We bag and load cement under contract at our customers' works, and build our own handling equipment. Stacking is still done by hand, so we need a gantry machine that stacks the bags on pallets.

1. The bags are paper, 50 kg, 800 x 500 mm and 140 mm thick when flat. They arrive lumpy, up to 180 mm thick.
2. Output: 300 bags an hour, averaged over pallet changes in which the truck needs one minute.
3. Bags come off a belt 2.2 m above the floor, at right angles to the truck's lane.
4. Pallets are wooden, 1,300 mm square and 140 mm high, on three runners 90 mm wide at 450 mm centres. A full one has nine interlocked layers of four bags and weighs up to 2,000 kg, pallet included.
5. A 3 t truck with 1,070 mm forks takes full pallets and sets down empty ones, up to 40 mm off their place.
6. No bag may fall more than 250 mm.
7. Room: 7 m along the infeed, 6.5 m across it, 3.7 m high. Empty mass: 4 t at most.
8. Supply: 380 V three-phase, 10 kW, and air at 6 bar.
9. Fixed guards to ISO 13857, openings to ISO 13855. Loss of power or air must not release a bag or a pallet. Fitters must be able to work safely under anything raised.
10. Cement dust, unheated sheds, 3,000 hours a year for ten years.
11. We build about twenty a year, at a middle price. Our own fitters replace wear parts, bought from ordinary dealers.
12. The maker has a general steelwork and machine shop (welding, painting, turning, milling, sawing, sheet work), and suppliers for castings, forgings, gears, mouldings, springs, galvanising, drives and controls.

# The design

**What the brief asks in numbers**

1. **Time for each bag.** 300 bags an hour gives 432 s for a pallet of 36. The truck takes 60 s and the pallet's own travel about 11 s, which leaves 10.0 s a bag.
2. **Load on the pallet lift.** A full pallet and a platform of about 260 kg weigh 2,260 x 9.81 = 22.2 kN.

**Bags stay high, the pallet sinks**

3. **The pallet moves vertically, not the head.** With a pallet on the floor, the head would dip 1.9 m for the first layer and 0.8 m for the last. At 1 m/s, down and up add 2.7 s on average to a cycle of 7.8 s, and 10.5 s is too slow, even with the pallet's own travel saved (10.3 s a bag). The platform steps down one bag's thickness after every fourth bag instead. Each bag then falls 224 mm, from the fingers at 2,292 to a surface held at 2,068.
4. **The pallet bay lies behind the conveyor.** In line with it, 4.8 m of conveyor and a 2.75 m platform would need over 7.5 m; the brief allows 7. Behind it, the bridge works over 3,080 mm. The top frame runs on 380 behind the rear posts, so that the head reaches the rear row.
5. **A comb lifts the bag into the gripper.** Fingers cannot get under a bag that lies on rollers unless the head dips. Six hoops of 30 mm tube rise between the rollers by 200 mm and end 19 above the fingers. An 80 mm cylinder gives 3,016 N for a bag of 491 N and the comb's own 495 N. It stands 175 from the bag's centre, so two 35 mm rods in long bronze-lined bushes take the tilting moment.

**Holding and turning a paper bag**

6. **Fingers carry the bag from below.** Two jaws have eight 14 mm fingers each. Half a bag at the fingertips loads a jaw with 245 N x 0.195 m = 48 N m; its cylinder is rated at 75 N m. A crossed tie rod makes both jaws open together, so the bag drops level. Pilot check valves hold the jaws shut if air fails.
7. **Head turn.** Head and bag have about 10.5 kg m². The 750 W servo with its 80:1 reducer is rated at 110 N m, which reaches 180°/s in 0.3 s. Two 32010 taper roller bearings carry the spindle.

**Keeping the bridge square**

8. **One servo drives both sides.** It pulls the right belt, and a 40 mm cross shaft drives the left one. A single belt would leave the far side free to lag. Bridge, trolley, gripper and bag weigh about 345 kg; 2 m/s² needs 690 N. The 1.5 kW servo gives 4.8 x 10 x 0.95 / 0.051 = 890 N. The trolley has the same drive for 185 kg, or 370 N.
9. **Bridge beams.** Two 80 x 80 x 4 tubes span 2,830 between the rails; trolley and bag at mid-span add under 2 mm of sag.

**Lifting two tonnes in dust**

10. **Chains, not screws.** Four screws of 1.6 m travel would stand in falling cement. Roller chain tolerates dust, and any dealer has it. A hoist loop hangs at each corner; level loops link the rear ones to the front ones.
11. **Chain size.** The front loops also pull the rear ones, so their return strands carry half of 22.2 kN, 11.1 kN each. A 20B chain breaks at 95 kN, a factor of 8.6.
12. **Drive.** The load needs 22.2 kN x 0.0814 m = 1,810 N m. A 5.5 kW motor through 80:1 gives 36.5 x 80 x 0.9 = 2,630 N m, at 0.15 m/s. Its spring brake holds 80 N m; the load asks 1,810 / 80 = 23.
13. **Lift shaft.** This is one 60 mm C45 bar with locking assemblies and no keyways. It twists by 1.8 mm of chain travel between the drive sprocket and the far hoist sprocket.
14. **Platform.** The pallet stands flush with the rear beam, so that the forks go 880 under it. The price is an uneven load: each rear corner takes 7.9 kN, each front one 3.2. The rear beam, 100 x 100 x 6 in S355, is bent with about 8 kN m, or 130 MPa. Three fins of 15 mm plate stand on it behind the runners, clear of the forks: without them nothing would push in a pallet that is set down 40 short. They are flared to catch 50 and rise 100 above the deck, so the truck lifts a full pallet over them. Its top then passes at 533 + 1,400 + 110 = 2,043, below the opening fingers at 2,230.
15. **Working underneath.** A 25 mm hardened pin in each column props the platform. At a rear corner it bears 7.9 kN x 152 / 4 = 300 N m, or 196 MPa; its 17-4PH steel yields at about 1,170. Comb and drum could come down by 200 and 70, so two 16 mm pins hold each of them too. The comb's go through its side tubes at the conveyor's end, and are reached from beside it; on them its 50 kg bend the two guide rods with 495 N x 0.588 m = 291 N m, or 35 MPa. The drum's go through its uprights and bearing pads; its heavier end puts 290 N x 0.060 m = 17 N m on a pin, or 43 MPa. Parked, these two go through the uprights alone and would slide 70 before their balls catch; a sleeve of that length on each upright takes up the play. The comb's, parked in 8 mm lugs, can still slide 67, clear of all that moves.

**Flattening and queueing**

16. **Rollers at 190.5 mm.** That is twelve chain pitches, so each roller drives the next by a short loop without a tensioner. Separate motors for the pick station and the infeed let a bag wait.
17. **Flattening drum.** It is driven at roller speed and floats between 131 and 201 mm above the rollers, so that its weight presses the bag.

**People, cables and hoses**

18. **Openings.** Two light curtains close the truck's side and the open side under the conveyor. The first stands 520 from the hoist chains and 503 from the rear pallet guides; a stop in 0.24 s asks 2,000 x 0.24 = 480. At the second, a shield lengthens the way to the nearest chain to 355, where 300 is asked.
19. **Leads.** Energy chains feed bridge and trolley. Hose and cable reach the head as a three-turn spiral, enough for its 270°.

**How the pieces are made**

- Frame, bridge and conveyor: sawn S235 tube and laser-cut plate, welded and painted. At twenty a year no casting pattern or press tool pays. The lift's bearing pads and the rail seats are tapped after welding.
- Lift columns: sawn channel, drilled.
- Cabinet, trays and hoods: laser-cut DC01, bent on the brake. Trays and ducts are split into lengths under 2 m.
- Spindle, housing and axles: turned. Both bearing seats of the spindle are cut in one pass.
- Fingers and hoops: bent bar and tube.
- Guide shoes: milled acetal. Motor chain case: clear PET, laser-cut and bent hot.
- Bought: motors, reducers, cylinders, rails, bearings, chains, belts, rollers and controls, mostly catalogue types.

**Order of assembly and service**

1. Weld, paint and level the frame.
2. Fit lift shaft, gearbox, platform, shoes and chains; level each corner at its anchor bolt.
3. Set the cabinet in place. Bring in the conveyor with comb and rollers, bolt it to the middle rails, then add guides and drum.
4. Fit bridge, belts, trolley, turning unit and gripper.
5. Fit curtains, railings and leads; measure the stopping times.

In service, eccentric axles tension the level chains, jack screws the bridge and trolley belts, a slide the lift's drive chains, and removable shims the roller motor chains.

**Check against the brief**

- Bags: 50 kg and 800 x 500, met for a centred bag, with 18 mm a side between the fingers. The infeed guides leave 70 mm a side, so the closing jaws must push a stray bag to the middle: to be tested. Flattening from 180 mm: within the drum's float; the result is to be tested.
- Output: to be tested. The sum is 7.8 s a bag (two bridge runs of 2.6 s, and 2.6 s for comb, jaws and fall), about 370 an hour with pallet changes.
- Infeed: met; roller tops at 2,186.
- Full pallet: 36 bags and a 36 kg pallet weigh 1,836 kg; the lift is sized for 2,000. Met.
- Truck: met for forks, and for 40 mm of error every way (the guides catch 50). The truck has to lift full pallets over the rear guides, and to bring empty ones in above them. The load centre is 840 mm, to be checked on the truck's load plate.
- Fall: met, 224 mm.
- Room: met, 6.03 x 5.53 m and 3.32 m high.
- Mass: 3,100 kg estimated; to be weighed.
- 10 kW: to be tested. Motors total 10.7 kW, but the lift needs only 22.2 kN x 0.15 m/s = 3.3 kW, before losses. The controller must keep bridge, trolley and head still while it lifts, which leaves 7.0 kW of motors.
- 380 V and 6 bar: met; 400 V motors may run at 5% less, and the cylinders' forces above are those at 6 bar.
- Openings to ISO 13855: distances through the curtains met; stopping times to be measured. Reaching over the rear curtain: **missed**. It ends at 1,780, and the open jaws come within 0.25 m of its plane, at 2.3 to 2.6 m; it needs to be taller, and to stand 480 from the open jaws as well. That puts it about 0.25 m farther out, for which there is room; its height is to be worked out to ISO 13855.
- Fixed guards to ISO 13857: **missed**. Railing bars stand up to 330 apart, and 480 mm are open below them, which stops walking in but not reaching through or crawling under, and the roller loops are open from below at about 2.1 m, the drum's nip from the sides at about 2.3 m. The machine must bring its own mesh, down to the base rails and as high as the distance to the moving parts asks, and screens under the roller loops and beside the drum. Beside the lift the mesh must unbolt from outside, so that the platform's pins can be set without stepping under it. The 4 t leave room for the weight.
- Loss of power or air: met for the pallet by the brake, 80 N m against 23. The check valves keep the jaws shut on trapped air; how long that holds a bag is to be measured before release. If air fails, the comb may sink and lay its bag back on the rollers.
- Work under raised parts: met with the pins in, four for the platform and two each for comb and drum.
- Dust and cold: to be tested; the rails of bridge, trolley and drum lie uncovered, and need cover strips, which aren't drawn yet (bellows would find no room at the ends of the bridge's and trolley's travel).
- Ten years: about 250,000 pallets. The fatigue life of the column heads' welds is to be tested. That of the welds on the platform's rear beam, bent to about 130 MPa by each full pallet, has to be worked out first.
- Dealer parts: met, except for the lift's guide shoes and the comb's guide rods, which are made to drawing. The lift's 20B sprockets have special hubs and row gaps, so a dealer has yet to confirm them. Question to the buyer, on shoes and rods: may your own shop make these two as spares? Price: not costed.
- Trade-off: the welded frame is 3.2 m wide with its cable trays, and travels as a wide load.

The model that follows doesn't have the new rear curtain, the mesh, the screens and the rails' cover strips yet, and can't be released without them.

design.py (build123d, millimetres) builds the pieces and their assembly, and ends with product, the parts list, where each made piece names the folder of its shop programs. Part 1 of 6:

FILE: design.py
"""High-infeed gantry palletizer for 50 kg cement bags.

Rollers bring a bag under a flattening drum into the front bay, where a comb lifts it into the gripper.
Bridge, trolley and turning head carry it to the rear bay and drop it on a pallet that steps down on chains.
"""
import math
from contextlib import contextmanager
from itertools import combinations

from build123d import *


X, Y, Z = Vector(1, 0, 0), Vector(0, 1, 0), Vector(0, 0, 1)
SIDES = (-1, 1)
STANDING = (Align.CENTER, Align.CENTER, Align.MIN)

# Stock: hollow sections (width, height, wall), plate and sheet
CORNER_TUBE, BASE_TUBE, TOP_TUBE, BEAM_TUBE = (140, 140, 5), (120, 120, 4), (120, 120, 5), (100, 100, 4)
RAIL_TUBE, LIGHT_TUBE, JAW_TUBE, FENCE_TUBE = (80, 80, 4), (60, 60, 4), (40, 40, 3), (30, 30, 2)
TIE_TUBE, UPRIGHT_TUBE, PLATFORM_TUBE, LEG_TUBE = (80, 40, 4), (140, 80, 5), (100, 100, 6), (80, 80, 3)
CORNER, BASE, TOP, BEAM, RAIL, LIGHT, JAW_BAR, FENCE = (
    s[0] for s in (CORNER_TUBE, BASE_TUBE, TOP_TUBE, BEAM_TUBE, RAIL_TUBE, LIGHT_TUBE, JAW_TUBE, FENCE_TUBE))
LARGE_SLEEVE, SMALL_SLEEVE, SLEEVE_PLAY = (20, 3), (14, 1.5), 0.2  # round tubes that keep a bolt from crushing a hollow section
SHEET, PANEL, CAP, THIN, PLATE, PAD, SLAB = 2, 3, 5, 8, 12, 15, 20
BOSS_D, BOSS = 24, 25  # welded on where a wall is too thin for an M8 thread

# Metric threads: pitch, clearance hole, ISO 4762 head and key, ISO 4017 flats and head, ISO 4032 height
PITCH = {5: 0.8, 6: 1, 8: 1.25, 10: 1.5, 12: 1.75, 14: 2, 16: 2, 20: 2.5, 24: 3}
CLEAR = {5: 5.5, 6: 6.6, 8: 9, 10: 11, 12: 13.5, 14: 16, 16: 17.5, 20: 22, 24: 24.5}
CAP_HEAD = {5: (8.5, 4), 6: (10, 5), 8: (13, 6), 10: (16, 8), 12: (18, 10)}
HEX_HEAD = {8: (13, 5.3), 10: (16, 6.4), 12: (18, 7.5), 14: (21, 8.8), 16: (24, 10), 20: (30, 12.5), 24: (36, 15)}
NUT_HEIGHT = {8: 6.8, 10: 8.4, 12: 10.8, 14: 12.8, 16: 14.8, 20: 18, 24: 21.5}
# ISO 7379 shoulder screws by diameter: head, its height, key, thread, its length
SHOULDER = {12: (18, 9, 6, 10, 16), 16: (24, 11, 8, 12, 18)}
# DIN 6885 keys by shaft diameter: width, height, depth in the shaft, depth in the hub
KEY = {19: (6, 6, 3.5, 2.8), 22: (6, 6, 3.5, 2.8), 25: (8, 7, 4, 3.3), 28: (8, 7, 4, 3.3), 60: (18, 11, 7, 4.4)}

# Main frame; the weld beads are left off
HALF_WIDTH, LENGTH, HEIGHT = 1500, 4600, 2800
INNER_X = HALF_WIDTH - CORNER
SIDE_X = HALF_WIDTH - BASE / 2
MID_POST_Y, FLOOR_BEAM_Y = 1720, 1780  # front faces
TABLE_Z = 1530  # top of the middle rails, on which the conveyor lies
MIDDLE_RAIL_X = HALF_WIDTH - FENCE - RAIL / 2
FOOT_GUSSET, TOP_GUSSET, GUSSET_INSET = 330, 280, 10
RIB, BASE_RAIL_HOLE = (230, 105), (22, 2560, 90)
OUTRIGGER = 380  # the top frame runs on behind the rear posts, so that the head reaches the pallet's rear row

# Railings
FENCE_LOW, FENCE_HIGH = 615, 1755
FENCE_PITCH, SHORT_FENCE_PITCH = 330, 275
FRONT_BARS, SHORT_BARS, REAR_BARS = 9, 6, 7
FENCE_GAP, FENCE_BOLT_IN, REAR_FENCE = 25, 20, 2600

# Two splayed wings hold the light curtain 520 from the rear hoist chains and 503 from the rear pallet guides; at a resolution of 14, ISO 13855 asks 480 for a stop in 0.24 s
WING, WING_ROOT_Y, WING_ARM_ZS, WING_POST = (270, 400), LENGTH - 45, (120, 1800), 1850
WING_SHEET, WING_SCREWS = (Vector(2, 22), Vector(WING[0] - 14, WING[1] - 2)), [(0, -34), (0, 34)]
GRID_LENGTH, GRID_SCREW, GRID_Z = 1650, 845, 955
STATION, STATION_SCREW, STATION_Z, STATION_BUTTON = (130, 74, 55), 80, 1200, 30
# A second curtain closes the open right side of the front bay, behind its posts. The shield keeps a hand that passes it 355 from the
# nearest hoist chain; ISO 13855 asks 300 for the lift's stop in 0.15 s
SIDE_GRID_LENGTH, SIDE_GRID_SCREW, SIDE_GRID_X, SIDE_GRID_Z = 1200, 620, SIDE_X - BEAM / 2 - 20, (BASE + TABLE_Z - RAIL) / 2
SHIELD_SEAT, SHIELD_WING, SHIELD_ANGLE, SHIELD_NOTCH = (-18, 25), 180, 55, (70, 47)
SHIELD_HEIGHT, SHIELD_FOOT = 1500, SIDE_GRID_Z - BASE - 5
SHIELD = [(SHIELD_SEAT[0], 0), (SHIELD_SEAT[1], 0),
          (SHIELD_SEAT[1] + SHIELD_WING * math.cos(math.radians(SHIELD_ANGLE)), SHIELD_WING * math.sin(math.radians(SHIELD_ANGLE)))]

# Roller chains to ISO 606: pitch, roller, inner width, plate height, width over plates, pin, width over pins
LIFT_CHAIN = (31.75, 19.05, 19.56, 26.4, 36, 10.2, 41)  # 20B-1
ROLLER_CHAIN = (15.875, 10.16, 9.65, 14.7, 17, 5.1, 19.6)  # 10B-1
TEETH = 16
LINK = LIFT_CHAIN[0]
LIFT_RADIUS = LINK / 2 / math.sin(math.pi / TEETH)

# Pallet lift
COLUMN = (200, 100, 6)
COLUMN_MOUTH = HALF_WIDTH - COLUMN[1]
HOIST_SPAN, LEVEL_SPAN, DRIVE_SPAN = 74, 73, 21  # centre distances in chain pitches
REAR_COLUMN_Y = LENGTH - CORNER - COLUMN[0] / 2
FRONT_COLUMN_Y = REAR_COLUMN_Y - LEVEL_SPAN * LINK
COLUMN_YS = (FRONT_COLUMN_Y, REAR_COLUMN_Y)
BAY_Y = (FRONT_COLUMN_Y + REAR_COLUMN_Y) / 2
HOIST_X, ROW_GAP, DRIVE_CHAIN_XS = 1345, 50, (-1170, -1118)
# Bearing units: bore, centre height, length, width, bolt spacing, bolt, foot, hub width, ring diameter, ring ends, grub screw
UCP212 = (60, 69.8, 241, 70, 184, 16, 27, 46, 77, (-39.7, 25.4), 10)  # 36 kN static; a full pallet puts 20 kN on the outer left one
UCP208 = (40, 49.2, 184, 54, 137, 14, 18, 34, 53, (-30.2, 19), 8)
UCFL205_BOLTS, UCFL205_FOOT, UCFL205_GRUB = 99, 14, 30.8
LIFT_BEARING_X, LIFT_INNER_BEARING_X = 1278, -1020
PEDESTAL_LENGTH, PEDESTAL_X = 300, 1260
PEDESTAL_XS = (LIFT_INNER_BEARING_X, -PEDESTAL_X, PEDESTAL_X)
PEDESTAL_CAP = (SIDE_X - PEDESTAL_X, PLATE, BASE - BEAM)  # length, thickness, height; the outer ones reach the base rails
SHAFT_Z = BASE + SLAB + UCP212[1]
HEAD_WHEEL_Z = SHAFT_Z + HOIST_SPAN * LINK
LIFT_SHAFT, LIFT_SHAFT_END = UCP212[0], 1385  # one bar from sprocket to sprocket
# Locking assemblies: shaft, hub bore, length, screw, screws; a full pallet puts 1830 N m through the lift's driving one
LIFT_LOCK, CROSS_LOCK, LOCK_HUB = (LIFT_SHAFT, 95, 64, 8, 9), (UCP208[0], 65, 38, 6, 8), 125
DRIVE_HUB = (100, (-52, 78), -34)  # on the gearbox: diameter, ends from the first row of teeth, place of the set screw
DRIVE_ROWS = [x - DRIVE_CHAIN_XS[0] for x in DRIVE_CHAIN_XS]
WHEEL_SEAT = (30, 110)  # from the column's mouth plate
MOUTH_PLATE = (COLUMN[0] - COLUMN[2], 130, 10)
MOUTH_PLATE_TOP = HEIGHT - TOP - HEAD_WHEEL_Z  # at a head wheel it runs up to the top rail, which takes the level chain's pull
WHEEL_THROW, TOMMY_HOLE, TOMMY_Z = 8, 12, 12  # the eccentric axles at both ends of a level chain take up a pair of links
COLUMN_BACK = -COLUMN[1] - MOUTH_PLATE[2]
GEARBOX_X, GEARBOX_HEIGHT, GEARBOX_FOOT, GEARBOX_SHAFT = -1345, 180, 27, 60
GEARBOX_Z = BASE + 2 * SLAB + GEARBOX_HEIGHT
DRIVE_SLOPE = math.degrees(math.asin((GEARBOX_Z - SHAFT_Z) / (DRIVE_SPAN * LINK)))
GEARBOX_Y = FRONT_COLUMN_Y - DRIVE_SPAN * LINK * math.cos(math.radians(DRIVE_SLOPE))
GEARBOX_BOLTS = [(x, y) for x in (-128, 128) for y in (-285, 105)]
GEARBOX_INPUT = (0, -195, 160)
GEARBOX_BED, GEARBOX_SLIDE = (-410, 250), (-395, 220)  # front and rear edges; a jack screw tensions the drive chains
SLIDE_BOLTS = [(x, y) for x in (-110, 110) for y in (-355, 180)]
IEC_112_B5 = (250, 180, 215, 28)  # flange, pilot, bolt circle, shaft
LIFT_RATIO = 80
PLATFORM_Z = 1420  # middle of its beams
PLATFORM_TOP = PLATFORM_Z + BEAM / 2
# Each hoist chain is closed by two anchor bolts and a turnbuckle, which takes up a pair of links; two nuts on the upper bolt
# clamp the platform's lug and level its corner
ANCHOR_HALF, ANCHOR_TOP, ANCHOR_PINS = 32, 290, (37, 50)  # the chain's end pins, in pitches above the shaft
ANCHOR_BOLT, ANCHOR_HEAD, ANCHOR_WASHER, TURNBUCKLE = 16, 32, (22, 10), (110, 230)
PLATFORM_HALF = HOIST_X + ANCHOR_HALF
JOIST_XS, DECK_PLATE = (-470, 0, 470), (1060, 1340)
LIFT_RANGE = (-1020, 580)  # from buffer to buffer; the pallet is changed at -940, and takes its first layer at 455
KEEPER_Z, KEEPER_TAIL, SHOE_SCREWS = PLATFORM_TOP + SLAB, -155, [(-125, 0), (-45, 0)]
SHOE_SLEEVE, SHOE_PLAY = (30, 4), 0.75  # the wide sleeves let each shoe be set by 3 to its column
SHOE_HALF, SHOE_REACH = COLUMN[0] / 2 - COLUMN[2] - SHOE_PLAY, HALF_WIDTH - COLUMN[2] - HOIST_X - SHOE_PLAY
SHOE_SIDE = [(KEEPER_TAIL, -36), (70, -36), (70, -SHOE_HALF), (SHOE_REACH, -SHOE_HALF)]
LIFT_STOP, LIFT_BUFFER, LIFT_OVERRUN, PALLET_CHANGE = 88, (70, 35), 40, -940
# A pin in each column is parked below, or set under the raised platform; the tips of the rear ones enter the corner posts
SERVICE_PIN, SERVICE_PIN_IN, SERVICE_PIN_ZS, PIN_TIP_HOLE, TONGUE = 25, CORNER / 2, (360, 1900), 32, 25
LOCK_PIN, COMB_PIN_GRIP, DRUM_PIN_GRIP = 16, 75, 150  # smaller pins hold the raised comb and the raised drum
NIP_GUARD = (115, 210)
CLEAT, CLEAT_BOLTS = (170, (80, 275)), [(s * 50, 225) for s in SIDES]
# Guard of the drive chains: its outer faces, its rim along y and z, and the tabs that carry it
DRIVE_GUARD_XS, DRIVE_GUARD_LOW = (-1204, -1084), BASE + 5
DRIVE_GUARD = [(2265, DRIVE_GUARD_LOW), (2265, 272), (1265, 470), (1265, 205)]
DRIVE_GUARD_TABS = (FLOOR_BEAM_Y + BEAM / 2, FLOOR_BEAM_Y + 1.5 * BEAM + PEDESTAL_LENGTH)
PALLET, PALLET_HEIGHT, BAG, LAYERS = 1300, 140, (800, 500, 135), 3
PALLET_Y = REAR_COLUMN_Y + (BEAM - PALLET) / 2  # flush with the rear beam, so that forks of 1070 go 880 under it
RUNNER, RUNNER_PITCH, PALLET_PLAY = 90, 450, 5
PALLET_GUIDE, PALLET_GUIDE_LENGTH = [(-35, 0), (0, 0), (65, 45)], 980  # flared, to centre a pallet that is set down 50 off

# Conveyor
PICK_X, PICK_Y = -70, 1080  # middle of the pick station
DECK_HALF, DECK_TOP, DECK_START, DECK_END = 560, 2160, -700, 4030
DECK_CLEAR = DECK_HALF - RAIL / 2
DECK_OUT = DECK_HALF + RAIL / 2
SHORT_LEG_XS, LONG_LEG_X, BRACE_Z, TIE_DROP = (DECK_START + RAIL / 2, 2210), 3700, 330, 20
REAR_RAIL_END = 2630  # the rear lower rail stops short of the operator's place at the cabinet door
ROLLER_D, ROLLER_Z, ROLLER_SPAN = 102, 2135, 12
ROLLER_PITCH = ROLLER_SPAN * ROLLER_CHAIN[0]
PICK_ROLLERS, INFEED_ROLLERS = 8, 16
ROLLER_XS = [PICK_X + (k - 2) * ROLLER_PITCH for k in range(PICK_ROLLERS + INFEED_ROLLERS)]
LOOP_ROW, MOTOR_ROW = 470, 498  # chain planes behind the conveyor's middle
PICK_SPAN, INFEED_SPAN = 27, 28
GEARMOTOR_Z = ROLLER_Z - PICK_SPAN * ROLLER_CHAIN[0]
INFEED_LEAN = math.degrees(math.acos(PICK_SPAN / INFEED_SPAN))
GEARMOTOR_XS = (ROLLER_XS[PICK_ROLLERS - 1], ROLLER_XS[PICK_ROLLERS] + INFEED_SPAN * ROLLER_CHAIN[0] * math.sin(math.radians(INFEED_LEAN)))
GEARMOTOR_FACE, GEARMOTOR_FOOT, MOTOR_HUB = 460, 13, (56, (-28, 0), -17)
MOTOR_PLATE_TOP, SHIMS = TABLE_Z + RAIL + PLATE, 3  # a shim comes out when the motor's chain has stretched
GEARMOTOR_SEAT = MOTOR_PLATE_TOP + SHIMS * PANEL
GEARMOTOR_BOLTS = [(x, y) for x in (-82, 82) for y in (-30, -110)]
LUG_YS, LUG_HOLE = (PICK_Y - DECK_OUT, PICK_Y + DECK_CLEAR), 45
DRUM_X, DRUM_Z, DRUM_D, DRUM_WALL, DRUM_WIDTH, UPRIGHT_TOP = 2400, 2500, 356, 4, 480, 2812
DRUM_SLATS, DRUM_SLAT, BOOM_LENGTH = 12, 20, 2170
# The drum is driven at the rollers' speed, and floats on two short rails: its weight presses a bag of 130 to 200
DRUM_FLOAT, DRUM_SEAT, DRUM_CARRIAGE, DRUM_PAD = 70, 360, 95, 280
DRUM_PAD_OUT, DRUM_SHAFT, DRUM_MOTOR_Y = PLATE + 40, 894, 323
TORQUE_ARM, DRUM_TERMINAL = (42, 54), (160, -170, 0)
DRUM_PIN_X, DRUM_PIN_ZS = 50, (2330, DRUM_Z + 60)  # beside the drum's rail: parked, or set through the raised bearing pad
DRUM_PIN_REST = DRUM_PIN_GRIP + 0.2 - UPRIGHT_TUBE[1]  # a sleeve of this length sets the parked pin's balls, 0.2 past its grip, against the upright's inner wall
GUIDE_HALF, GUIDE_LOW, GUIDE_STUD_Z, GUIDE_STUD, GUIDE_POST_Y = 320, 2200, 2305, 330, 580
INNER_GUIDE_X, OUTER_GUIDE_X, GUIDE_END = 780, 2540, 3930
INNER_STUD_XS, OUTER_STUD_XS, GUIDE_RIBS = (1060, 1820), (2790, 3740), (135, 175)
NOSE_LENGTH, NOSE_HEIGHT, NOSE_DEPTH, NOSE_SCREW = 320, 148, BOSS, 60
STOP_ANGLE, STOP_X, STOP_RISE = (50, 50, 6), PICK_X - BAG[0] / 2, 35  # the bag stops centred under the gripper
STOP_SCREWS = [(STOP_X - DECK_START - x, STOP_RISE + 30) for x in (20, 42)]
GUARD_LENGTH, GUARD_START, GUARD_YS = 1500, -510, (455, 556)
GUARD_SCREWS = [(x, 542) for x in (160, 660, 1160)]
# A clear case shuts in both motor chains and their four sprockets; its front wall rises between the rollers' ends and their chains
CASE_X, CASE_Y, CASE_WIDTH, PANE, CASE_RELIEF, CASE_GAP = sum(GEARMOTOR_XS) / 2, 453, 600, 4, 10, 2
CASE_DEPTH, CASE_HEIGHT = DECK_OUT - CASE_GAP - CASE_Y, DECK_TOP + BOSS - CASE_GAP - MOTOR_PLATE_TOP
CASE_SIDE = DECK_TOP - RAIL - CASE_GAP - MOTOR_PLATE_TOP
CASE_SECTION = [(0, CASE_DEPTH), (0, 0), (CASE_HEIGHT, 0)]
CASE_MOTOR_HOLE, CASE_HUB_SLOT, CASE_HOLE = 92, 64, 11
CASE_FLOOR_SCREWS = [(s * 80, 490) for s in SIDES]  # on each motor plate
CASE_BOSS_XS = [ROLLER_XS[k] + ROLLER_PITCH / 2 for k in (PICK_ROLLERS - 2, PICK_ROLLERS)]
CASE_COVER_ZS, CASE_STUD_IN = (1550, 2122), 20
CASE_STUDS = [(s * (CASE_WIDTH / 2 - CASE_STUD_IN), z - end * CASE_STUD_IN) for end, z in zip(SIDES, CASE_COVER_ZS) for s in SIDES]

# Bag lifter
LIFTER_X, LIFTER_TIE, LIFTER_STROKE = 105, 160, 200
LIFTER_FACE = TABLE_Z - PLATE
COMB_Z = LIFTER_FACE + 46  # rod shoulder of an ISO 15552 cylinder of 80 bore
LIFTER_SCREWS, BUSH_D, BUSH_FLANGE, BUSH_CIRCLE = 72, 52, 10, 67
LIFTER_GUIDES, GUIDE_ROD = [(-38, 120), (38, -120)], (35, 360)
BUSH_LENGTH, BUSH_LINER, BUSH_PLAY = 135, 40, 0.06  # plain bushes, which bear the moment of the overhung comb
COMB_CROSS, COMB_LENGTH = 85, 1060
# Lugs under the conveyor's end tie, from its middle and downward: a pin is set through the raised comb's side tube, or parked
COMB_LUG, COMB_PIN_AT, COMB_PIN_PARK, COMB_LUG_GAP = ((-30, 110), (0, 140)), (85, 115), (-5, 60), 4
HOOP_TUBE, HOOP_HALF, HOOP_HEIGHT, HOOP_RADIUS, HOOPS = (30, 2), 385, 400, 90, 6
HOOP = [(-HOOP_HALF, 0), (-HOOP_HALF, HOOP_HEIGHT), (HOOP_HALF, HOOP_HEIGHT), (HOOP_HALF, 0)]

# Size 25 profile rails and 8M belts, shared by bridge and trolley
# The foil shims that bring the rails straight on their welded seats are left off
SEAT, RAIL_HEIGHT, RAIL_SINK, RAIL_PITCH = (50, PLATE), 22, 9, 60
CARRIAGE_LENGTH, CARRIAGE_HEIGHT, CARRIAGE_HOLES = 84, 40, 35
PULLEY_TEETH, BELT_PITCH, BELT_WIDTH = 40, 8, 30
BELT_IN, BELT_OUT = 50.25, 52.45  # radii of the belt's land and back
BELT_OFFSET = 38  # from a drive or idler plate to the middle of the belt
CLAMP_TEETH, CLAMP_SCREWS = 14, [(x, y) for x in (-22, 22) for y in (-40, 40)]
JACK_AT, JACK_HEIGHT, IDLER_COLLAR = 62, 9, (36, 18)
BUFFER_D, BUFFER_H, BUFFER_HEIGHT, DOOR_BUFFER = 80, 80, 80, 40
# Servos: flange, length, pilot, bolt circle, screw, shaft, shaft length
LARGE_SERVO, SMALL_SERVO = (130, 210, 110, 145, 8, 22, 55), (80, 125, 70, 90, 6, 19, 35)
# Planetary reducers: flange, length, body, pilot, bolt circle, screw, shaft, shaft length, ratio
LARGE_REDUCER, SMALL_REDUCER = (120, 150, 115, 110, 130, 8, 25, 55, 10), (90, 130, 80, 80, 100, 6, 22, 56, 80)

# Bridge
BRIDGE_RANGE, BRIDGE_RAIL_X, TRUCK_LENGTH, TRUCK_CARRIAGE = (-170, 3250), 1415, 760, 334  # it works from 0 to 3080
BRIDGE_SEAT = BRIDGE_RANGE[1] - BRIDGE_RANGE[0] + TRUCK_LENGTH + 2 * BUFFER_H
BRIDGE_SEAT_Y = PICK_Y + sum(BRIDGE_RANGE) / 2
TRUCK_Z = HEIGHT + PLATE + CARRIAGE_HEIGHT
BRIDGE_LOW = TRUCK_Z + PLATE
BRIDGE_TOP = BRIDGE_LOW + RAIL
BRIDGE_HALF, BEAM_OFFSET = 1440, 260
BELT_X, BELT_Z = 1480, HEIGHT + PAD + UCP208[1]
DRIVE_Y, IDLER_Y, CROSS_SHAFT_Y = -236, 100, 5100
CROSS_SHAFT, CROSS_SHAFT_END, CROSS_BEARING_X = UCP208[0], BELT_X + 25, 1430
PULLEY_HUB = 70
# Two jack screws push the cross shaft back until the right belt has 1200 N a strand; the left belt is then set at its idler
CROSS_TAKE_UP, CROSS_JACK_AT = 24, 122
SHELF_Z, HOOD_HEIGHT, HOOD_WIDTH, HOOD_SCREW = 2776, 72, 160, 25
HOOD = [(-90, 105), (-90, 35), (-55, 0), (170, 0)]
# Trays and ducts are butted from bent lengths of less than 2000
TRAY, SHORT_TRAY, LONG_TRAY, TRAY_GAP, TRAY_Z = (180, 50), 1600, 1640, 140, 2772
BRIDGE_TRAY, BRIDGE_TRAY_X = 1250, -1170
RISER, RISER_LENGTH, RISER_Y, RISER_Z = (80, 70), 1075, MID_POST_Y + BEAM / 2, 450
FLAG, FLAG_INSET = (180, 46), 150  # bridge and trolley brake from full speed between limit switch and buffer
# Energy chains: height, link pitch, end bracket, side band, and the length left straight at each end of the travel
CARRIER_HEIGHT, CARRIER_PITCH, CARRIER_EAR, CARRIER_BAND, CARRIER_SPARE = 35, 46, 30, 16, 50
BRIDGE_CARRIER, TROLLEY_CARRIER = 157, 107  # their widths
CABLE_ARM, CARRIER_ON_ARM = (200, 260), (-150, 174)
DUCT, DUCT_LENGTH, DUCT_START = (60, 50), 1125, -950

# Trolley
TROLLEY_TRAVEL, TROLLEY_LENGTH, TROLLEY_CARRIAGE = 1200, 380, 140
TROLLEY_SEAT = TROLLEY_TRAVEL + TROLLEY_LENGTH + 2 * BUFFER_H
TROLLEY_Z = BRIDGE_TOP + PLATE + CARRIAGE_HEIGHT
TROLLEY_DRIVE_X, TROLLEY_IDLER_X, TROLLEY_BELT_Y, TROLLEY_CLAMP_X = 1340, -1060, 130, 133

# Turning unit, from the face of its ISO 9409-1-125-6-M10 flange
FLANGE_Z, FLANGE_D, FLANGE_T, FLANGE_CIRCLE, DOWEL_TURN = 2740, 160, 16, 125, 30
HOUSING_LOW, HOUSING_D, HOUSING_FLANGE, HOUSING_CIRCLE = 30, 110, 14, 134
NECK_LENGTH = 206
HOUSING_SEAT = TROLLEY_Z + PLATE - FLANGE_Z
HOUSING_TOP = HOUSING_SEAT + HOUSING_FLANGE
TAPER_BEARING = (50, 80, 20)  # 32010
BEARING_ZS = (HOUSING_LOW + 10, HOUSING_TOP - 50)
LOCK_NUT_Z = BEARING_ZS[1] + TAPER_BEARING[2]
SPINDLE_TOP, SPINDLE_PILOT, SPINDLE_KEYED = LOCK_NUT_Z + 16, 8, 48
SPINDLE_BORE, REDUCER_SEAT = 30, 80.02 / 2  # 80 H7 for the reducer's pilot, above the cup's press seat
SHAFT_SEAT = 22.08 / 2  # the reducer's shaft floats in it, and drives by its key alone
TURN_RANGE, TURN_STOP, TURN_STOP_RADIUS = (-90, 180), (20, 50), 110
# The gripper's spiral hose and cable lie in three turns on a tray round the neck, and wind between radii of 108 and 135
HOSE_TRAY_D, HOSE_TRAY_Z, COIL_RADIUS, COIL_PITCH, COIL_TURNS, COIL_START_Z, HOSE_TIE_Y = 300, 53, 125, 17, 3, 165, 111

# Gripper, from the same face
HEAD_HALF, HEAD_BEAM_Y, PIVOT_Y, PIVOT_Z = 330, 110, 225, -90
JAW_SHAFT, JAW_ARM_X, JAW_BAR_AT, JAW_BAR_LENGTH = (25, 790), 305, (50, -170), 960
FINGERS, FINGER_PITCH, FINGER_D, FINGER_DROP, FINGER_REACH, FINGER_RADIUS = 8, 100, 14, 215, 245, 35
FINGER_CHAMFER = 2
FINGER = [(0, 0), (0, -FINGER_DROP), (-FINGER_REACH, -FINGER_DROP)]
LEVER, LEVER_X, JAW_SWING = 110, 230, 70
CRANK, CRANK_X, CRANK_WIDTH, CRANK_PIN, ROD_END = 70, -385, 45, 8, (12, 16)  # a crossed tie rod makes the jaws open as one
CRANK_LEAN = math.degrees(math.asin(CRANK / PIVOT_Y))
CRANK_WAYS = {"rear": Z.rotate(Axis.X, CRANK_LEAN - JAW_SWING / 2), "front": -Z.rotate(Axis.X, CRANK_LEAN + JAW_SWING / 2)}
TIE_ROD = (CRANK_WAYS["front"] - CRANK_WAYS["rear"]) * CRANK - Y * 2 * PIVOT_Y
REAR_CLEVIS, ROD_CLEVIS = (12, 32, 60), (16, 16, 32)  # pin, slot and width: ISO 15552 MP2 for a bore of 50, and ISO 8140 M16 x 1.5
LEVER_TIP = (LEVER * math.sin(math.radians(JAW_SWING / 2)), LEVER * math.cos(math.radians(JAW_SWING / 2)))
JAW_STROKE, JAW_CYLINDER, CYLINDER_SLOPE = 125, 492, 8  # pin to pin with the rod out
CYLINDER_WAY = Vector(0, math.cos(math.radians(CYLINDER_SLOPE)), -math.sin(math.radians(CYLINDER_SLOPE)))
ROD_PIN = Vector(-LEVER_X, PIVOT_Y + LEVER_TIP[0], PIVOT_Z + LEVER_TIP[1])
BASE_PIN = ROD_PIN - CYLINDER_WAY * JAW_CYLINDER
BAG_Z = FLANGE_Z + PIVOT_Z + JAW_BAR_AT[1] + JAW_BAR / 2 - FINGER_DROP + FINGER_D / 2
VALVE_SCREW, VALVE_FOOT, HEAD_VALVE_Y, LIFTER_VALVE_Y = 55, 10, 195, -215
VALVE_PORT_XS, VALVE_PORT_Z, PORT = (-32, -10), 68, 14
# Cylinder bodies: side, length of an end cap, rear face, front face
JAW_BARREL, LIFTER_BARREL = (65, 33, 27, 133 + JAW_STROKE), (94, 43, -128 - LIFTER_STROKE, 0)

# Cabinet
CABINET_X, CABINET_Y, CABINET, CABINET_RETURN = 3135, 565, (910, 600, 1680), 50
CABINET_FRONT = CABINET_Y + CABINET[1]
PANEL_WIDTH, HEADER = 850, 190
DOOR, DOOR_Z, HINGE_Z, HINGE_D = (860, 1340, 20), 840, 480, 16
GASKET, DOOR_GAP, HINGE_LEAF = (10, 6), 4, 14  # the door's rim squeezes the foam by a third
DOOR_FACE = CABINET_FRONT + DOOR_GAP + DOOR[2]
HINGE_X, HINGE_Y = CABINET_X + DOOR[0] / 2 + HINGE_LEAF, CABINET_FRONT + HINGE_D / 2
SCREEN_AT, SCREEN_CUT, STOP_AT, ISOLATOR_AT, LOCK_AT = (0, 480), (192, 138), (0, 200), (-250, 300), (-375, 0)
SCREEN_SCREWS = [(x, y) for x in (-104, 104) for y in (-60, 60)]
FAN_AT, OUTLET_AT, FAN_CUT, FAN_SCREWS, GLAND_D = (-200, -480), (270, 520), 125, 140, 25
BUTTONS_AT = [(-80, 320), (0, 320), (80, 320)]
CABLE_PORT_Z, CABLE_PORT_D, PANEL_NECK = 130, 110, 14
LOCK_GRIP = DOOR_FACE - CABINET_FRONT + SHEET
BACKPLATE, BACKPLATE_Z = (760, 1260, 25), 850
MODULE_FOOT, MODULE_EAR = 5, 10
LANE = 14  # between cables that lie side by side
DOOR_LEADS, LEAD_CLAMP_AT, LEAD_CLAMP_SCREW, LEAD_HEIGHT = (5, 6, 6, 12, 12, 4, 4, 4, 7), (280, -40), 78, 15
DOOR_LOOP = 140  # the leads hang this far below each clamp, so that they are still slack when the door meets its buffer
LUG_END = (30, 0, 4.5)
# Control units: width, height, depth, and their places on the mounting plate
CONTROLS = {
    "Circuit breaker": ((54, 85, 75), [(-310, 520)]),
    "Branch breaker C20": ((54, 85, 75), [(170, -330), (60, 210)]),
    "Branch breaker C10": ((54, 85, 75), [(125, 210), (240, -330), (190, 210)]),
    "Line filter": ((70, 150, 90), [(-210, 500)]),
    "Contactor": ((45, 85, 95), [(-110, 520), (-50, 520)]),
    "Safety relay": ((45, 100, 115), [(20, 520)]),
    "Power supply": ((63, 125, 115), [(95, 510)]),
    "Controller": ((180, 100, 85), [(250, 520)]),
    "Servo drive": ((85, 180, 180), [(-270, 210), (-150, 210)]),
    "Small servo drive": ((50, 160, 150), [(-40, 210)]),
    "Braking resistor": ((60, 260, 40), [(260, 210), (335, 210)]),
    "Lift inverter": ((140, 250, 170), [(-240, -130)]),
    "Conveyor inverter": ((80, 160, 140), [(-100, -130), (0, -130), (100, -130)]),
    "Terminal strip": ((600, 50, 50), [(0, -480)]),
    "Mains terminals": ((56, 60, 55), [(335, -480)]),
}
BIN_X, BIN, BIN_LIP, KNOB_DROP = 3040, (590, 270, 480), 20, 60
BIN_HALF = [(-BIN[1] / 2, BIN[2]), (-BIN[1] / 2, 0), (0, 0)]
SENSOR_D, SENSOR_HEIGHT, SENSOR_NOSE, SWITCH_GAP = 18, 58, 20, 4


def polar(diameter, count, start=0):
    """Points on a bolt circle."""
    turns = (math.radians(start + 360 * k / count) for k in range(count))
    return [(diameter / 2 * math.cos(a), diameter / 2 * math.sin(a)) for a in turns]


def square(side, x=0, y=0):
    """Four points of a square hole pattern."""
    return [(x + i * side / 2, y + j * side / 2) for i in SIDES for j in SIDES]


def row(count, pitch, middle=0):
    """Evenly spaced places about a middle."""
    return [middle + (k - (count - 1) / 2) * pitch for k in range(count)]


def rail_holes(seat):
    """Holes of the profile rail on a seat of this length."""
    return row(int((seat - 40) // RAIL_PITCH) + 1, RAIL_PITCH)


# Turned outlines: radius and height, from the bottom up
WHEEL_AXLE_PROFILE = [(34, 1), (34, 23), (33, 24), (30, 24), (30, WHEEL_SEAT[0]),
                      (24.99, WHEEL_SEAT[0]), (24.99, WHEEL_SEAT[1] - 1.5), (23.99, WHEEL_SEAT[1] - 0.5)]
WHEEL_SHANK_PROFILE = [(10, COLUMN_BACK - 30), (12, COLUMN_BACK - 28), (12, COLUMN_BACK + COLUMN[2]), (23.8, COLUMN_BACK + COLUMN[2]),
                       (24.8, COLUMN_BACK + COLUMN[2] + 1), (24.8, 1)]
IDLER_AXLE_PROFILE = [(6.5, -34), (8, -32.5), (8, 0), (18, 0), (18, 17), (13, 17), (13, 18), (9.99, 18), (9.99, 56.5), (8.99, 57.5)]
SPINDLE_PROFILE = [(23.95, -SPINDLE_PILOT), (24.95, 1 - SPINDLE_PILOT), (24.95, FLANGE_T), (30, FLANGE_T), (30, BEARING_ZS[0] - 1.5),
                   (29.2, BEARING_ZS[0]), (25, BEARING_ZS[0]), (25, SPINDLE_TOP - 1.2), (23.8, SPINDLE_TOP)]
HOUSING_PROFILE = [(HOUSING_D / 2 - 1, HOUSING_LOW), (HOUSING_D / 2, HOUSING_LOW + 1), (HOUSING_D / 2, HOUSING_SEAT),
                   (FLANGE_D / 2, HOUSING_SEAT), (FLANGE_D / 2, HOUSING_TOP - 1), (FLANGE_D / 2 - 1, HOUSING_TOP)]
CUP_SEAT, CUP_SHOULDER = 79.96 / 2, BEARING_ZS[0] + TAPER_BEARING[2]  # 80 P7
HOUSING_BORE = [(41, HOUSING_LOW), (CUP_SEAT, HOUSING_LOW + 1), (CUP_SEAT, CUP_SHOULDER), (35, CUP_SHOULDER),
                (35, BEARING_ZS[1]), (CUP_SEAT, BEARING_ZS[1]), (CUP_SEAT, LOCK_NUT_Z), (REDUCER_SEAT, LOCK_NUT_Z + 1),
                (REDUCER_SEAT, HOUSING_TOP - 1), (41, HOUSING_TOP)]
SPINDLE_MOUTH = [(SHAFT_SEAT, SPINDLE_TOP - SPINDLE_KEYED - 1), (SHAFT_SEAT, SPINDLE_TOP - 1), (SHAFT_SEAT + 1, SPINDLE_TOP)]


# ---------------------------------------------------------------- features that many pieces share

def on(point, z=Z, x=None):
    """A place: origin, the way its z points, and the way its x points."""
    return Plane(origin=point, z_dir=z, x_dir=x if x is not None else Y if abs(z.X) > 0.5 else X).location


def rod(d, start, end, at=((0, 0),), mode=Mode.ADD):
    """Rounds along z from start to end, in the part being built."""
    with Locations(*[(x, y, min(start, end)) for x, y in at]):
        Cylinder(d / 2, abs(end - start), align=STANDING, mode=mode)


def bore(d, start, end, at=((0, 0),)):
    rod(d, start, end, at, Mode.SUBTRACT)


def block(xs, ys, zs, mode=Mode.ADD):
    """A box between two values on each axis; a single value is a width about zero."""
    spans = [sorted(s) if isinstance(s, tuple) else (-s / 2, s / 2) for s in (xs, ys, zs)]
    with Locations(tuple(low for low, high in spans)):
        Box(*(high - low for low, high in spans), align=Align.MIN, mode=mode)


def drill(d, points, way, depth, mode=Mode.SUBTRACT):
    """Holes (or bosses) that start at the points and run the given way."""
    with Locations(*[on(point, way) for point in points]):
        Cylinder(d / 2, depth, align=STANDING, mode=mode)


def blind_thread(d, points, way, depth):
    """Tapped holes, with the core drilled three pitches deeper."""
    core, deep = round(d - PITCH[d], 1) / 2, depth + 3 * PITCH[d]
    drill(d, points, way, depth)
    drill(2 * core, points, way, deep)
    with Locations(*[on(Vector(point) + way * deep, way) for point in points]):
        Cone(core, 0, core / math.tan(math.radians(59)), align=STANDING, mode=Mode.SUBTRACT)


def fitted_key(shaft, start, end):
    """The key that a bought shaft comes with."""
    block((0, shaft / 2 + KEY[shaft][1] - KEY[shaft][2]), KEY[shaft][0], (start, end))


def keyed_bore(shaft, start, end):
    bore(shaft, start, end)
    block((0, shaft / 2 + KEY[shaft][3]), KEY[shaft][0], (start, end), Mode.SUBTRACT)


def cut_tube(section, length, plane, *holes):
    """A length of hollow section along the plane's normal; holes as for drill()."""
    width, height, wall = section
    with BuildPart() as tube:
        with BuildSketch(plane):
            RectangleRounded(width, height, 2 * wall)
            RectangleRounded(width - 2 * wall, height - 2 * wall, wall, mode=Mode.SUBTRACT)
        extrude(amount=length)
        for hole in holes:
            drill(*hole)
    return tube.part


def ring(outside, inside, length):
    """A length of round tube or bar along z."""
    with BuildPart() as piece:
        rod(outside, 0, length)
        if inside:
            bore(inside, 0, length)
    return piece.part


def oblong(xs, ys):
    """Corners of a rectangle; sizes as for block()."""
    (x0, x1), (y0, y1) = (s if isinstance(s, tuple) else (-s / 2, s / 2) for s in (xs, ys))
    return [(x0, y0), (x1, y0), (x1, y1), (x0, y1)]


def plate(corners, thickness, *holes, radius=2, slots=()):
    """A flat plate with rounded corners. Holes: (diameter, points); slots: (point, length, width, angle)."""
    with BuildPart() as flat:
        with BuildSketch() as outline:
            with BuildLine():
                Polyline(*corners, close=True)
            make_face()
            fillet(outline.vertices(), radius)
            for d, points in holes:
                with Locations(*points):
                    Circle(d / 2, mode=Mode.SUBTRACT)
            for point, length, width, angle in slots:
                with Locations(point):
                    SlotOverall(length, width, rotation=angle, mode=Mode.SUBTRACT)
        extrude(amount=thickness, dir=Z)
    return flat.part


def folded_section(corners, thickness, plane=Plane.YZ):
    """Section of a sheet bent to the left at each of its outside corners, with an inside radius of one thickness."""
    outer = [Vector(*corner) for corner in corners]
    normals = [Z.cross(b - a).normalized() for a, b in zip(outer, outer[1:])]
    inner = [p + (m + n) * (thickness / (1 + m.dot(n))) for p, m, n in zip(outer, normals[:1] + normals, normals + normals[-1:])]
    with BuildSketch(plane) as section:
        with BuildLine():
            FilletPolyline(*outer, radius=2 * thickness)
            FilletPolyline(*inner, radius=thickness)
            Line(outer[0], inner[0])
            Line(outer[-1], inner[-1])
        make_face()
    return section.sketch


def trough(width, depth):
    """Outside corners of a U section."""
    return [(-width / 2, depth), (-width / 2, 0), (width / 2, 0), (width / 2, depth)]


def half_section(outside, inside=None):
    """What a turned piece is revolved from."""
    inside = inside or [(0, outside[0][1]), (0, outside[-1][1])]
    with BuildSketch(Plane.XZ) as section:
        Polygon(*outside, *inside[::-1], align=None)
    return section.sketch


# ---------------------------------------------------------------- main frame

def make_corner_post():
    return cut_tube(CORNER_TUBE, HEIGHT - CAP, Plane.XY)


def make_rear_corner_post():
    return cut_tube(CORNER_TUBE, HEIGHT - CAP, Plane.XY, (PIN_TIP_HOLE, [(0, -CORNER / 2, z) for z in SERVICE_PIN_ZS], Y, CORNER_TUBE[2]))


def make_post_cap():
    return plate(oblong(CORNER, CORNER), CAP, radius=2 * CORNER_TUBE[2])


def make_base_side_rail():
    d, y, z = BASE_RAIL_HOLE
    return cut_tube(BASE_TUBE, LENGTH - 2 * CORNER, Plane.ZX, (d, [(BASE / 2, y - CORNER, z - BASE / 2)], -X, BASE))


def make_base_end_rail():
    return cut_tube(BASE_TUBE, 2 * INNER_X, Plane.YZ)


def make_top_side_rail():
    return cut_tube(TOP_TUBE, LENGTH - 2 * CORNER, Plane.ZX)


def make_top_end_rail():
    return cut_tube(BEAM_TUBE, 2 * INNER_X, Plane.YZ)


def make_outrigger():
    return cut_tube(CORNER_TUBE, OUTRIGGER, Plane.ZX)


def make_middle_post():
    return cut_tube(BEAM_TUBE, HEIGHT - BASE - TOP, Plane.XY)


def make_floor_beam():
    return cut_tube(BEAM_TUBE, 2 * (HALF_WIDTH - BASE), Plane.YZ)


def make_front_middle_rail():
    return cut_tube(RAIL_TUBE, 2 * INNER_X, Plane.YZ)


def make_rear_middle_rail():
    return cut_tube(RAIL_TUBE, 2 * SIDE_X - BEAM, Plane.YZ)


def sleeve_holes(tube, points, way):
    return tube[0] + SLEEVE_PLAY, points, way, CAP


def sleeve(tube, length):
    return ring(tube[0], tube[0] - 2 * tube[1], length)


def make_large_sleeve():
    return sleeve(LARGE_SLEEVE, RAIL - RAIL_TUBE[2])


def make_small_sleeve():
    return sleeve(SMALL_SLEEVE, FENCE - FENCE_TUBE[2])


def make_side_middle_rail():
    bolts = [(0, y - LUG_HOLE - CORNER, RAIL / 2) for y in LUG_YS]
    return cut_tube(RAIL_TUBE, MID_POST_Y - CORNER, Plane.ZX, (CLEAR[12], bolts, -Z, RAIL), sleeve_holes(LARGE_SLEEVE, bolts, -Z))


def gusset(width, height, thickness):
    return plate([(0, 0), (width, 0), (width, 15), (15, height), (0, height)], thickness)


def make_foot_gusset():
    return gusset(FOOT_GUSSET, FOOT_GUSSET, THIN)


def make_top_gusset():
    return gusset(TOP_GUSSET, TOP_GUSSET, THIN)


def make_rib():
    return gusset(*RIB, PLATE)


def make_tapped_boss():
    return ring(BOSS_D, 8, BOSS)


def make_tube_cap():
    return plate(oblong(RAIL - 4, RAIL - 4), PANEL, radius=6)


# ---------------------------------------------------------------- railings

def fence_rail(length, bolt_in):
    bolts = [(x, FENCE / 2, 0) for x in (bolt_in, length - bolt_in)]
    return cut_tube(FENCE_TUBE, length, Plane.YZ, (CLEAR[8], bolts, -Y, FENCE), sleeve_holes(SMALL_SLEEVE, bolts, -Y))


def make_front_railing_rail():
    return fence_rail(2 * (INNER_X - FENCE_GAP), FENCE_BOLT_IN)


def make_short_railing_rail():
    return fence_rail(MID_POST_Y - CORNER - 2 * FENCE_GAP, FENCE_BOLT_IN)


def make_rear_railing_rail():
    return fence_rail(REAR_FENCE, (REAR_FENCE - LEVEL_SPAN * LINK) / 2)


def make_railing_bar():
    return cut_tube(FENCE_TUBE, FENCE_HIGH - FENCE_LOW - FENCE, Plane.XY)


def make_railing_tab():
    return plate(oblong((0, FENCE_GAP + 2 * FENCE_BOLT_IN), 2 * FENCE), THIN, (8, [(FENCE_GAP + FENCE_BOLT_IN, 0)]))


def make_wing_post():
    return cut_tube(JAW_TUBE, WING_POST, Plane.XY)


def make_wing_arm():
    (out, back), half = WING, JAW_BAR / 2
    return plate([(0, -30), (out + half, back - 15), (out + half, back), (out - half, back), (0, 30)], THIN)


def make_wing_tab():
    return plate(oblong(70, 100), THIN, (CLEAR[8], WING_SCREWS))


def make_wing_panel():
    return plate(oblong((0, round((WING_SHEET[1] - WING_SHEET[0]).length)), WING_ARM_ZS[1] - WING_ARM_ZS[0] - THIN), SHEET)


def make_hoist_shield():
    """Built on the face that carries the curtain's receiver, x downward; the notch passes the foot of the lift shaft's pillow block."""
    with BuildPart() as shield:
        extrude(folded_section(SHIELD, PANEL, Plane.YZ.offset(SHIELD_FOOT)), amount=SHIELD_HEIGHT, dir=-X)
        with Locations(Pos(SHIELD_FOOT, *SHIELD[-1]) * Rot(SHIELD_ANGLE, 0, 0)):
            Box(2 * SHIELD_NOTCH[1], 2 * SHIELD_NOTCH[0], 4 * PANEL, mode=Mode.SUBTRACT)
        bore(CLEAR[8], 0, PANEL, SIDE_GRID_SCREWS)
    return shield.part


# ---------------------------------------------------------------- pallet lift

def lift_column(axles, front=False):
    """A channel with its back on y = 0."""
    width, depth, wall = COLUMN
    with BuildPart() as column:
        with BuildSketch():
            Rectangle(width, depth, align=(Align.CENTER, Align.MIN))
            with Locations((0, wall)):
                Rectangle(width - 2 * wall, depth, align=(Align.CENTER, Align.MIN), mode=Mode.SUBTRACT)
        extrude(amount=HEIGHT - BASE - TOP)
        drill(CLEAR[24], [(x, 0, z - BASE) for x, z in axles], Y, wall)
        drill(CLEAR[8], [(0, 0, z - BASE) for z in (FENCE_LOW, FENCE_HIGH)], Y, wall)
        drill(SERVICE_PIN + 0.5, [(-width / 2, SERVICE_PIN_IN, z - BASE) for z in SERVICE_PIN_ZS], X, width)
        if front:
            drill(CLEAR[12], [(x, 0, z - BASE) for x, z in CLEAT_BOLTS], Y, wall)
    return column.part


def make_front_lift_column():
    return lift_column([(0, HEAD_WHEEL_Z + WHEEL_THROW)], front=True)

def make_rear_lift_column():
    return lift_column([(WHEEL_THROW, SHAFT_Z), (0, HEAD_WHEEL_Z + WHEEL_THROW)])


def make_column_cleat():
    """Ties a front column's foot to the base rail."""
    return plate(oblong(*CLEAT), THIN, (CLEAR[12], CLEAT_BOLTS), radius=8)


def mouth_plate(along_throw, across):
    return plate(oblong(along_throw, across), MOUTH_PLATE[2], (50, [(WHEEL_THROW, 0)]))


def make_hoist_mouth_plate():
    return mouth_plate(*MOUTH_PLATE[:2])


def make_level_mouth_plate():
    return mouth_plate((-MOUTH_PLATE[1] / 2, MOUTH_PLATE_TOP), MOUTH_PLATE[0])


def make_wheel_axle():
    """Turned with a tommy bar until its chain is taut; the nut then clamps it to the column's web."""
    collar = WHEEL_AXLE_PROFILE[0][0]
    with BuildPart() as axle:
        revolve(half_section(WHEEL_AXLE_PROFILE), Axis.Z)
        revolve(Pos(WHEEL_THROW, 0) * half_section(WHEEL_SHANK_PROFILE), Axis((WHEEL_THROW, 0, 0), Z))
        blind_thread(20, [(0, 0, WHEEL_AXLE_PROFILE[-1][1])], -Z, 32)
        drill(TOMMY_HOLE, [(0, -collar, TOMMY_Z)], Y, 2 * collar)
    return axle.part


def make_lift_stop():
    return plate(oblong((-LIFT_STOP, 0), COLUMN[0] - 2 * COLUMN[2] - 1), PLATE, (12, [(-LIFT_STOP / 2, 0)]))


def make_nip_guard():
    """Carries a column's flange on past the foot sprocket."""
    return plate(oblong(*NIP_GUARD), PANEL, radius=8)


def drive_guard_cheek(*shafts):
    """It drops over each shaft, given by place and diameter, with an open slot."""
    step = GEARBOX_Y + GEARBOX_BED[1] + 30
    corners = [*DRIVE_GUARD, (step - 20, DRIVE_GUARD[-1][1]), (step, DRIVE_GUARD_LOW)]
    screws = [(y, BEAM + FENCE_GAP + FENCE_BOLT_IN) for y in DRIVE_GUARD_TABS]
    return plate(corners, SHEET, (CLEAR[8], screws), radius=2 * SHEET, slots=[((y, z / 2), z + d + 8, d + 8, 90) for y, z, d in shafts])


def make_outer_guard_cheek():
    return drive_guard_cheek((FRONT_COLUMN_Y, SHAFT_Z, LIFT_SHAFT), (GEARBOX_Y, GEARBOX_Z, DRIVE_HUB[0] + 32))


def make_inner_guard_cheek():
    return drive_guard_cheek((FRONT_COLUMN_Y, SHAFT_Z, LIFT_SHAFT))


def guard_rim():
    """The rim's corners from the start of its sloping top, and the way that this runs."""
    points = [Vector(*corner) for corner in DRIVE_GUARD]
    way = (points[2] - points[1]).normalized()
    return [(round((p - points[1]).dot(way), 3), round(way.cross(p - points[1]).Z, 3)) for p in points], way


def make_guard_rim():
    with BuildPart() as rim:
        extrude(folded_section(guard_rim()[0], SHEET), amount=DRIVE_GUARD_XS[1] - DRIVE_GUARD_XS[0] - 2 * SHEET, dir=X)
    return rim.part


def make_pedestal():
    return cut_tube(BASE_TUBE, PEDESTAL_LENGTH, Plane.ZX)


def make_pedestal_cap():
    """Stands on the floor beam or a tie, and closes the end of a pedestal where this rises above it."""
    length, thickness, height = PEDESTAL_CAP
    with BuildPart() as cap:
        block(length, thickness, (0, height))
    return cap.part


def make_pedestal_tie():
    return cut_tube(BEAM_TUBE, HALF_WIDTH - BASE / 2 + LIFT_INNER_BEARING_X, Plane.YZ)


def make_lift_bearing_pad():
    # All pads are tapped once they are welded on; the drill's run-out in the tube under them is left off
    length, width, spacing, bolt = UCP212[2:6]
    return plate(oblong(width + 12, length + 14), SLAB, (bolt, [(0, s * spacing / 2) for s in SIDES]), radius=5)


def make_gearbox_plate():
    return plate(oblong((-HALF_WIDTH - GEARBOX_X, 195), GEARBOX_BED), SLAB, (16, SLIDE_BOLTS), radius=10)


def make_gearbox_slide():
    return plate(oblong(310, GEARBOX_SLIDE), SLAB, (16, GEARBOX_BOLTS), radius=10, slots=[(point, 50, CLEAR[16], 90) for point in SLIDE_BOLTS])


def make_gearbox_jack_lug():
    return plate(oblong(60, (-1.5 * SLAB, SLAB)), SLAB, (16, [(0, 0)]))


def make_lift_shaft():
    """Bright bar, h9, which bearings and locking assemblies take as it is drawn."""
    return ring(LIFT_SHAFT, 0, 2 * LIFT_SHAFT_END)


def make_platform_beam():
    return cut_tube(PLATFORM_TUBE, 2 * PLATFORM_HALF, Plane.YZ)


def make_platform_joist():
    return cut_tube(BEAM_TUBE, LEVEL_SPAN * LINK - BEAM, Plane.ZX)


def make_platform_deck():
    return plate(oblong(*DECK_PLATE), PANEL, radius=20)


def make_pallet_guide():
    """Built on the face that the pallet's runner meets, y upward."""
    with BuildPart() as guide:
        extrude(folded_section(PALLET_GUIDE, CAP), amount=PALLET_GUIDE_LENGTH / 2, both=True)
    return guide.part


def make_rear_pallet_guide():
    """A fin behind a runner, which leaves the forks their way; x runs out from the rear beam, y up from the deck."""
    flare = [(PALLET_PLAY + out, up - PALLET_GUIDE[0][0]) for up, out in PALLET_GUIDE[::-1]]
    tip, top = flare[0]
    return plate([(0, -85), (30, -85), (tip + 12, top - 20), (tip + 12, top), *flare, (0, -15)], PAD)


def make_chain_anchor():
    """Stands on the rear face of the platform beam and hangs it from the lug."""
    return plate(oblong(2 * ANCHOR_HALF, (-30, ANCHOR_TOP)), PAD)


def make_anchor_lug():
    """Its nose is tapered to pass the corner post."""
    side = [(ANCHOR_HALF, BEAM / 2 - 10), (ANCHOR_HALF, 85), (8, 102)]
    return plate(side + [(-x, y) for x, y in side[::-1]], SLAB, (CLEAR[ANCHOR_BOLT], [(0, LIFT_RADIUS)]), radius=4)


def make_keeper_pad():
    return plate(oblong((KEEPER_TAIL, -15), 70), SLAB, (16, SHOE_SCREWS), radius=5)


def make_stop_tongue():
    """Bolted on the platform beam, under the shoe: it lands on the lower buffer or on a service pin."""
    return plate(oblong((KEEPER_TAIL, 135), 84), TONGUE, (20, SHOE_SCREWS), radius=4)


def make_guide_shoe():
    return plate(SHOE_SIDE + [(x, -y) for x, y in SHOE_SIDE[::-1]], SLAB, (SHOE_SLEEVE[0] + SLEEVE_PLAY, SHOE_SCREWS), radius=10)


def make_shoe_sleeve():
    """As long as the shoe is thick, so that it takes the bolt's pull."""
    return sleeve(SHOE_SLEEVE, SLAB)


# ---------------------------------------------------------------- conveyor

def deck_rail(side):
    """The sleeves of the rollers' bolts go in through its inner wall."""
    z = ROLLER_Z - DECK_TOP + RAIL / 2
    axles = [(x - DECK_START, -side * RAIL / 2, z) for x in ROLLER_XS]
    return cut_tube(RAIL_TUBE, DECK_END - DECK_START, Plane.YZ, (CLEAR[12], axles, Y * side, RAIL), sleeve_holes(LARGE_SLEEVE, axles, Y * side))


def make_front_deck_rail():
    return deck_rail(-1)


def make_rear_deck_rail():
    return deck_rail(1)


def make_lower_rail():
    return cut_tube(RAIL_TUBE, LONG_LEG_X - RAIL / 2 - DECK_START, Plane.YZ)


def make_rear_lower_rail():
    return cut_tube(RAIL_TUBE, REAR_RAIL_END - DECK_START, Plane.YZ)


def make_short_leg():
    return cut_tube(LEG_TUBE, DECK_TOP - TABLE_Z - 2 * RAIL, Plane.XY)


def make_long_leg():
    return cut_tube(LEG_TUBE, DECK_TOP - RAIL, Plane.XY)


def make_conveyor_tie():
    return cut_tube(LEG_TUBE, 2 * DECK_CLEAR, Plane.ZX)


def make_conveyor_lug():
    return plate(oblong((0, LUG_HOLE + 25), 60), THIN, (CLEAR[12], [(LUG_HOLE, 0)]))


def make_motor_plate():
    bolts = [(x, y + GEARMOTOR_FACE) for x, y in GEARMOTOR_BOLTS]
    end = DECK_HALF
    corners = [(-40, -end), (40, -end), (105, 250), (105, end), (-105, end), (-105, 250)]
    return plate(corners, PLATE, (10, bolts), (8, CASE_FLOOR_SCREWS), radius=5, slots=[((0, 170), 330, 70, 90)])


def make_motor_shim():
    """Its open slots let it be drawn out from under the loosened bolts."""
    return plate(oblong(210, (-128, -14)), PANEL, slots=[((x, -50), 131, CLEAR[10], 90) for x, _ in GEARMOTOR_BOLTS[::2]])


def make_chain_guard():
    """Covers the rollers' sprockets and chains; the notch passes the drum's upright."""
    (inner, outer), notch, edge = GUARD_YS, GUARD_LENGTH - 165, DECK_CLEAR - 5
    corners = [(1, inner), (GUARD_LENGTH, inner), (GUARD_LENGTH, edge), (notch, edge), (notch, outer), (1, outer)]
    return plate(corners, PANEL, (CLEAR[8], GUARD_SCREWS), radius=4)


def case_floor_holes():
    """Along the chain case, and back from its front face."""
    return [(CASE_X - motor - x, y - CASE_Y) for motor in GEARMOTOR_XS for x, y in CASE_FLOOR_SCREWS]


def case_slots():
    """The gearmotors' sprockets pass through the lower two, which leave room to take the shims out; the rollers' hubs drop into the others."""
    sink = SHIMS * PANEL
    with BuildSketch() as slots:
        with Locations(*[(CASE_X - x, GEARMOTOR_Z - MOTOR_PLATE_TOP - sink / 2) for x in GEARMOTOR_XS]):
            SlotCenterToCenter(sink, CASE_MOTOR_HOLE, rotation=90)
        with Locations(*[(CASE_X - x, CASE_HEIGHT) for x in ROLLER_XS[PICK_ROLLERS - 1:PICK_ROLLERS + 2]]):
            SlotCenterToCenter(2 * (MOTOR_PLATE_TOP + CASE_HEIGHT - ROLLER_Z), CASE_HUB_SLOT, rotation=90)
    return slots.sketch


def make_motor_chain_case():
    """Front wall, floor and sides, built on the front face, y upward."""
    with BuildPart() as case:
        extrude(folded_section(CASE_SECTION, PANE), amount=CASE_WIDTH / 2 - CASE_RELIEF, both=True)
        extrude(folded_section(trough(CASE_WIDTH, CASE_DEPTH), PANE, Plane.XZ.offset(-CASE_RELIEF)), amount=CASE_SIDE - CASE_RELIEF, dir=Y)
        extrude(case_slots(), amount=PANE, mode=Mode.SUBTRACT)
        bore(CASE_HOLE, 0, PANE, [(CASE_X - x, ROLLER_Z - MOTOR_PLATE_TOP) for x in CASE_BOSS_XS])
        drill(CASE_HOLE, [(x, 0, z) for x, z in case_floor_holes()], Y, PANE)
    return case.part


def make_motor_chain_cover():
    return plate(oblong(CASE_WIDTH, CASE_COVER_ZS), PANE, (CASE_HOLE, CASE_STUDS), radius=8)


def make_chain_case_boss():
    length = DECK_CLEAR - CASE_Y - PANE
    with BuildPart() as boss:
        rod(BOSS_D, 0, length)
        blind_thread(8, [(0, 0, length)], -Z, 14)
    return boss.part


def make_drum_upright():
    pins = [(DRUM_PIN_X, -UPRIGHT_TUBE[1] / 2, z - DECK_TOP) for z in DRUM_PIN_ZS]
    return cut_tube(UPRIGHT_TUBE, UPRIGHT_TOP - DECK_TOP - CAP, Plane.XY, (LOCK_PIN + 0.5, pins, Y, UPRIGHT_TUBE[1]))


def drum_pad_screws():
    return [point for s in SIDES for point in square(CARRIAGE_HOLES, s * DRUM_CARRIAGE)]


def make_drum_bearing_pad():
    """Rides on two carriages; its M12 thread takes the gearmotor's torque arm, and its ear the lock pin."""
    half, ear = DRUM_PAD / 2, DRUM_PIN_X + 18
    corners = [(-half, -40), (half, -40), (half, 40), (24, 40), (24, ear), (-24, ear), (-24, 40), (-half, 40)]
    return plate(corners, PAD, (14, [(s * UCFL205_BOLTS / 2, 0) for s in SIDES]), (12, [(-DRUM_CARRIAGE, 0)]),
                 (CLEAR[6], drum_pad_screws()), (LOCK_PIN + 0.5, [(0, DRUM_PIN_X)]), radius=5)


def make_drum_pin_sleeve():
    """Wide enough for the pin's balls to pass."""
    return ring(BOSS_D, LOCK_PIN + 4, DRUM_PIN_REST)


def make_drum_rail_seat():
    return rail_seat(DRUM_SEAT)


def make_drum_stop_lug():
    return plate(oblong(50, (0, DRUM_PAD_OUT + 30)), PLATE, (8, [(0, DRUM_PAD_OUT + PAD / 2)]))
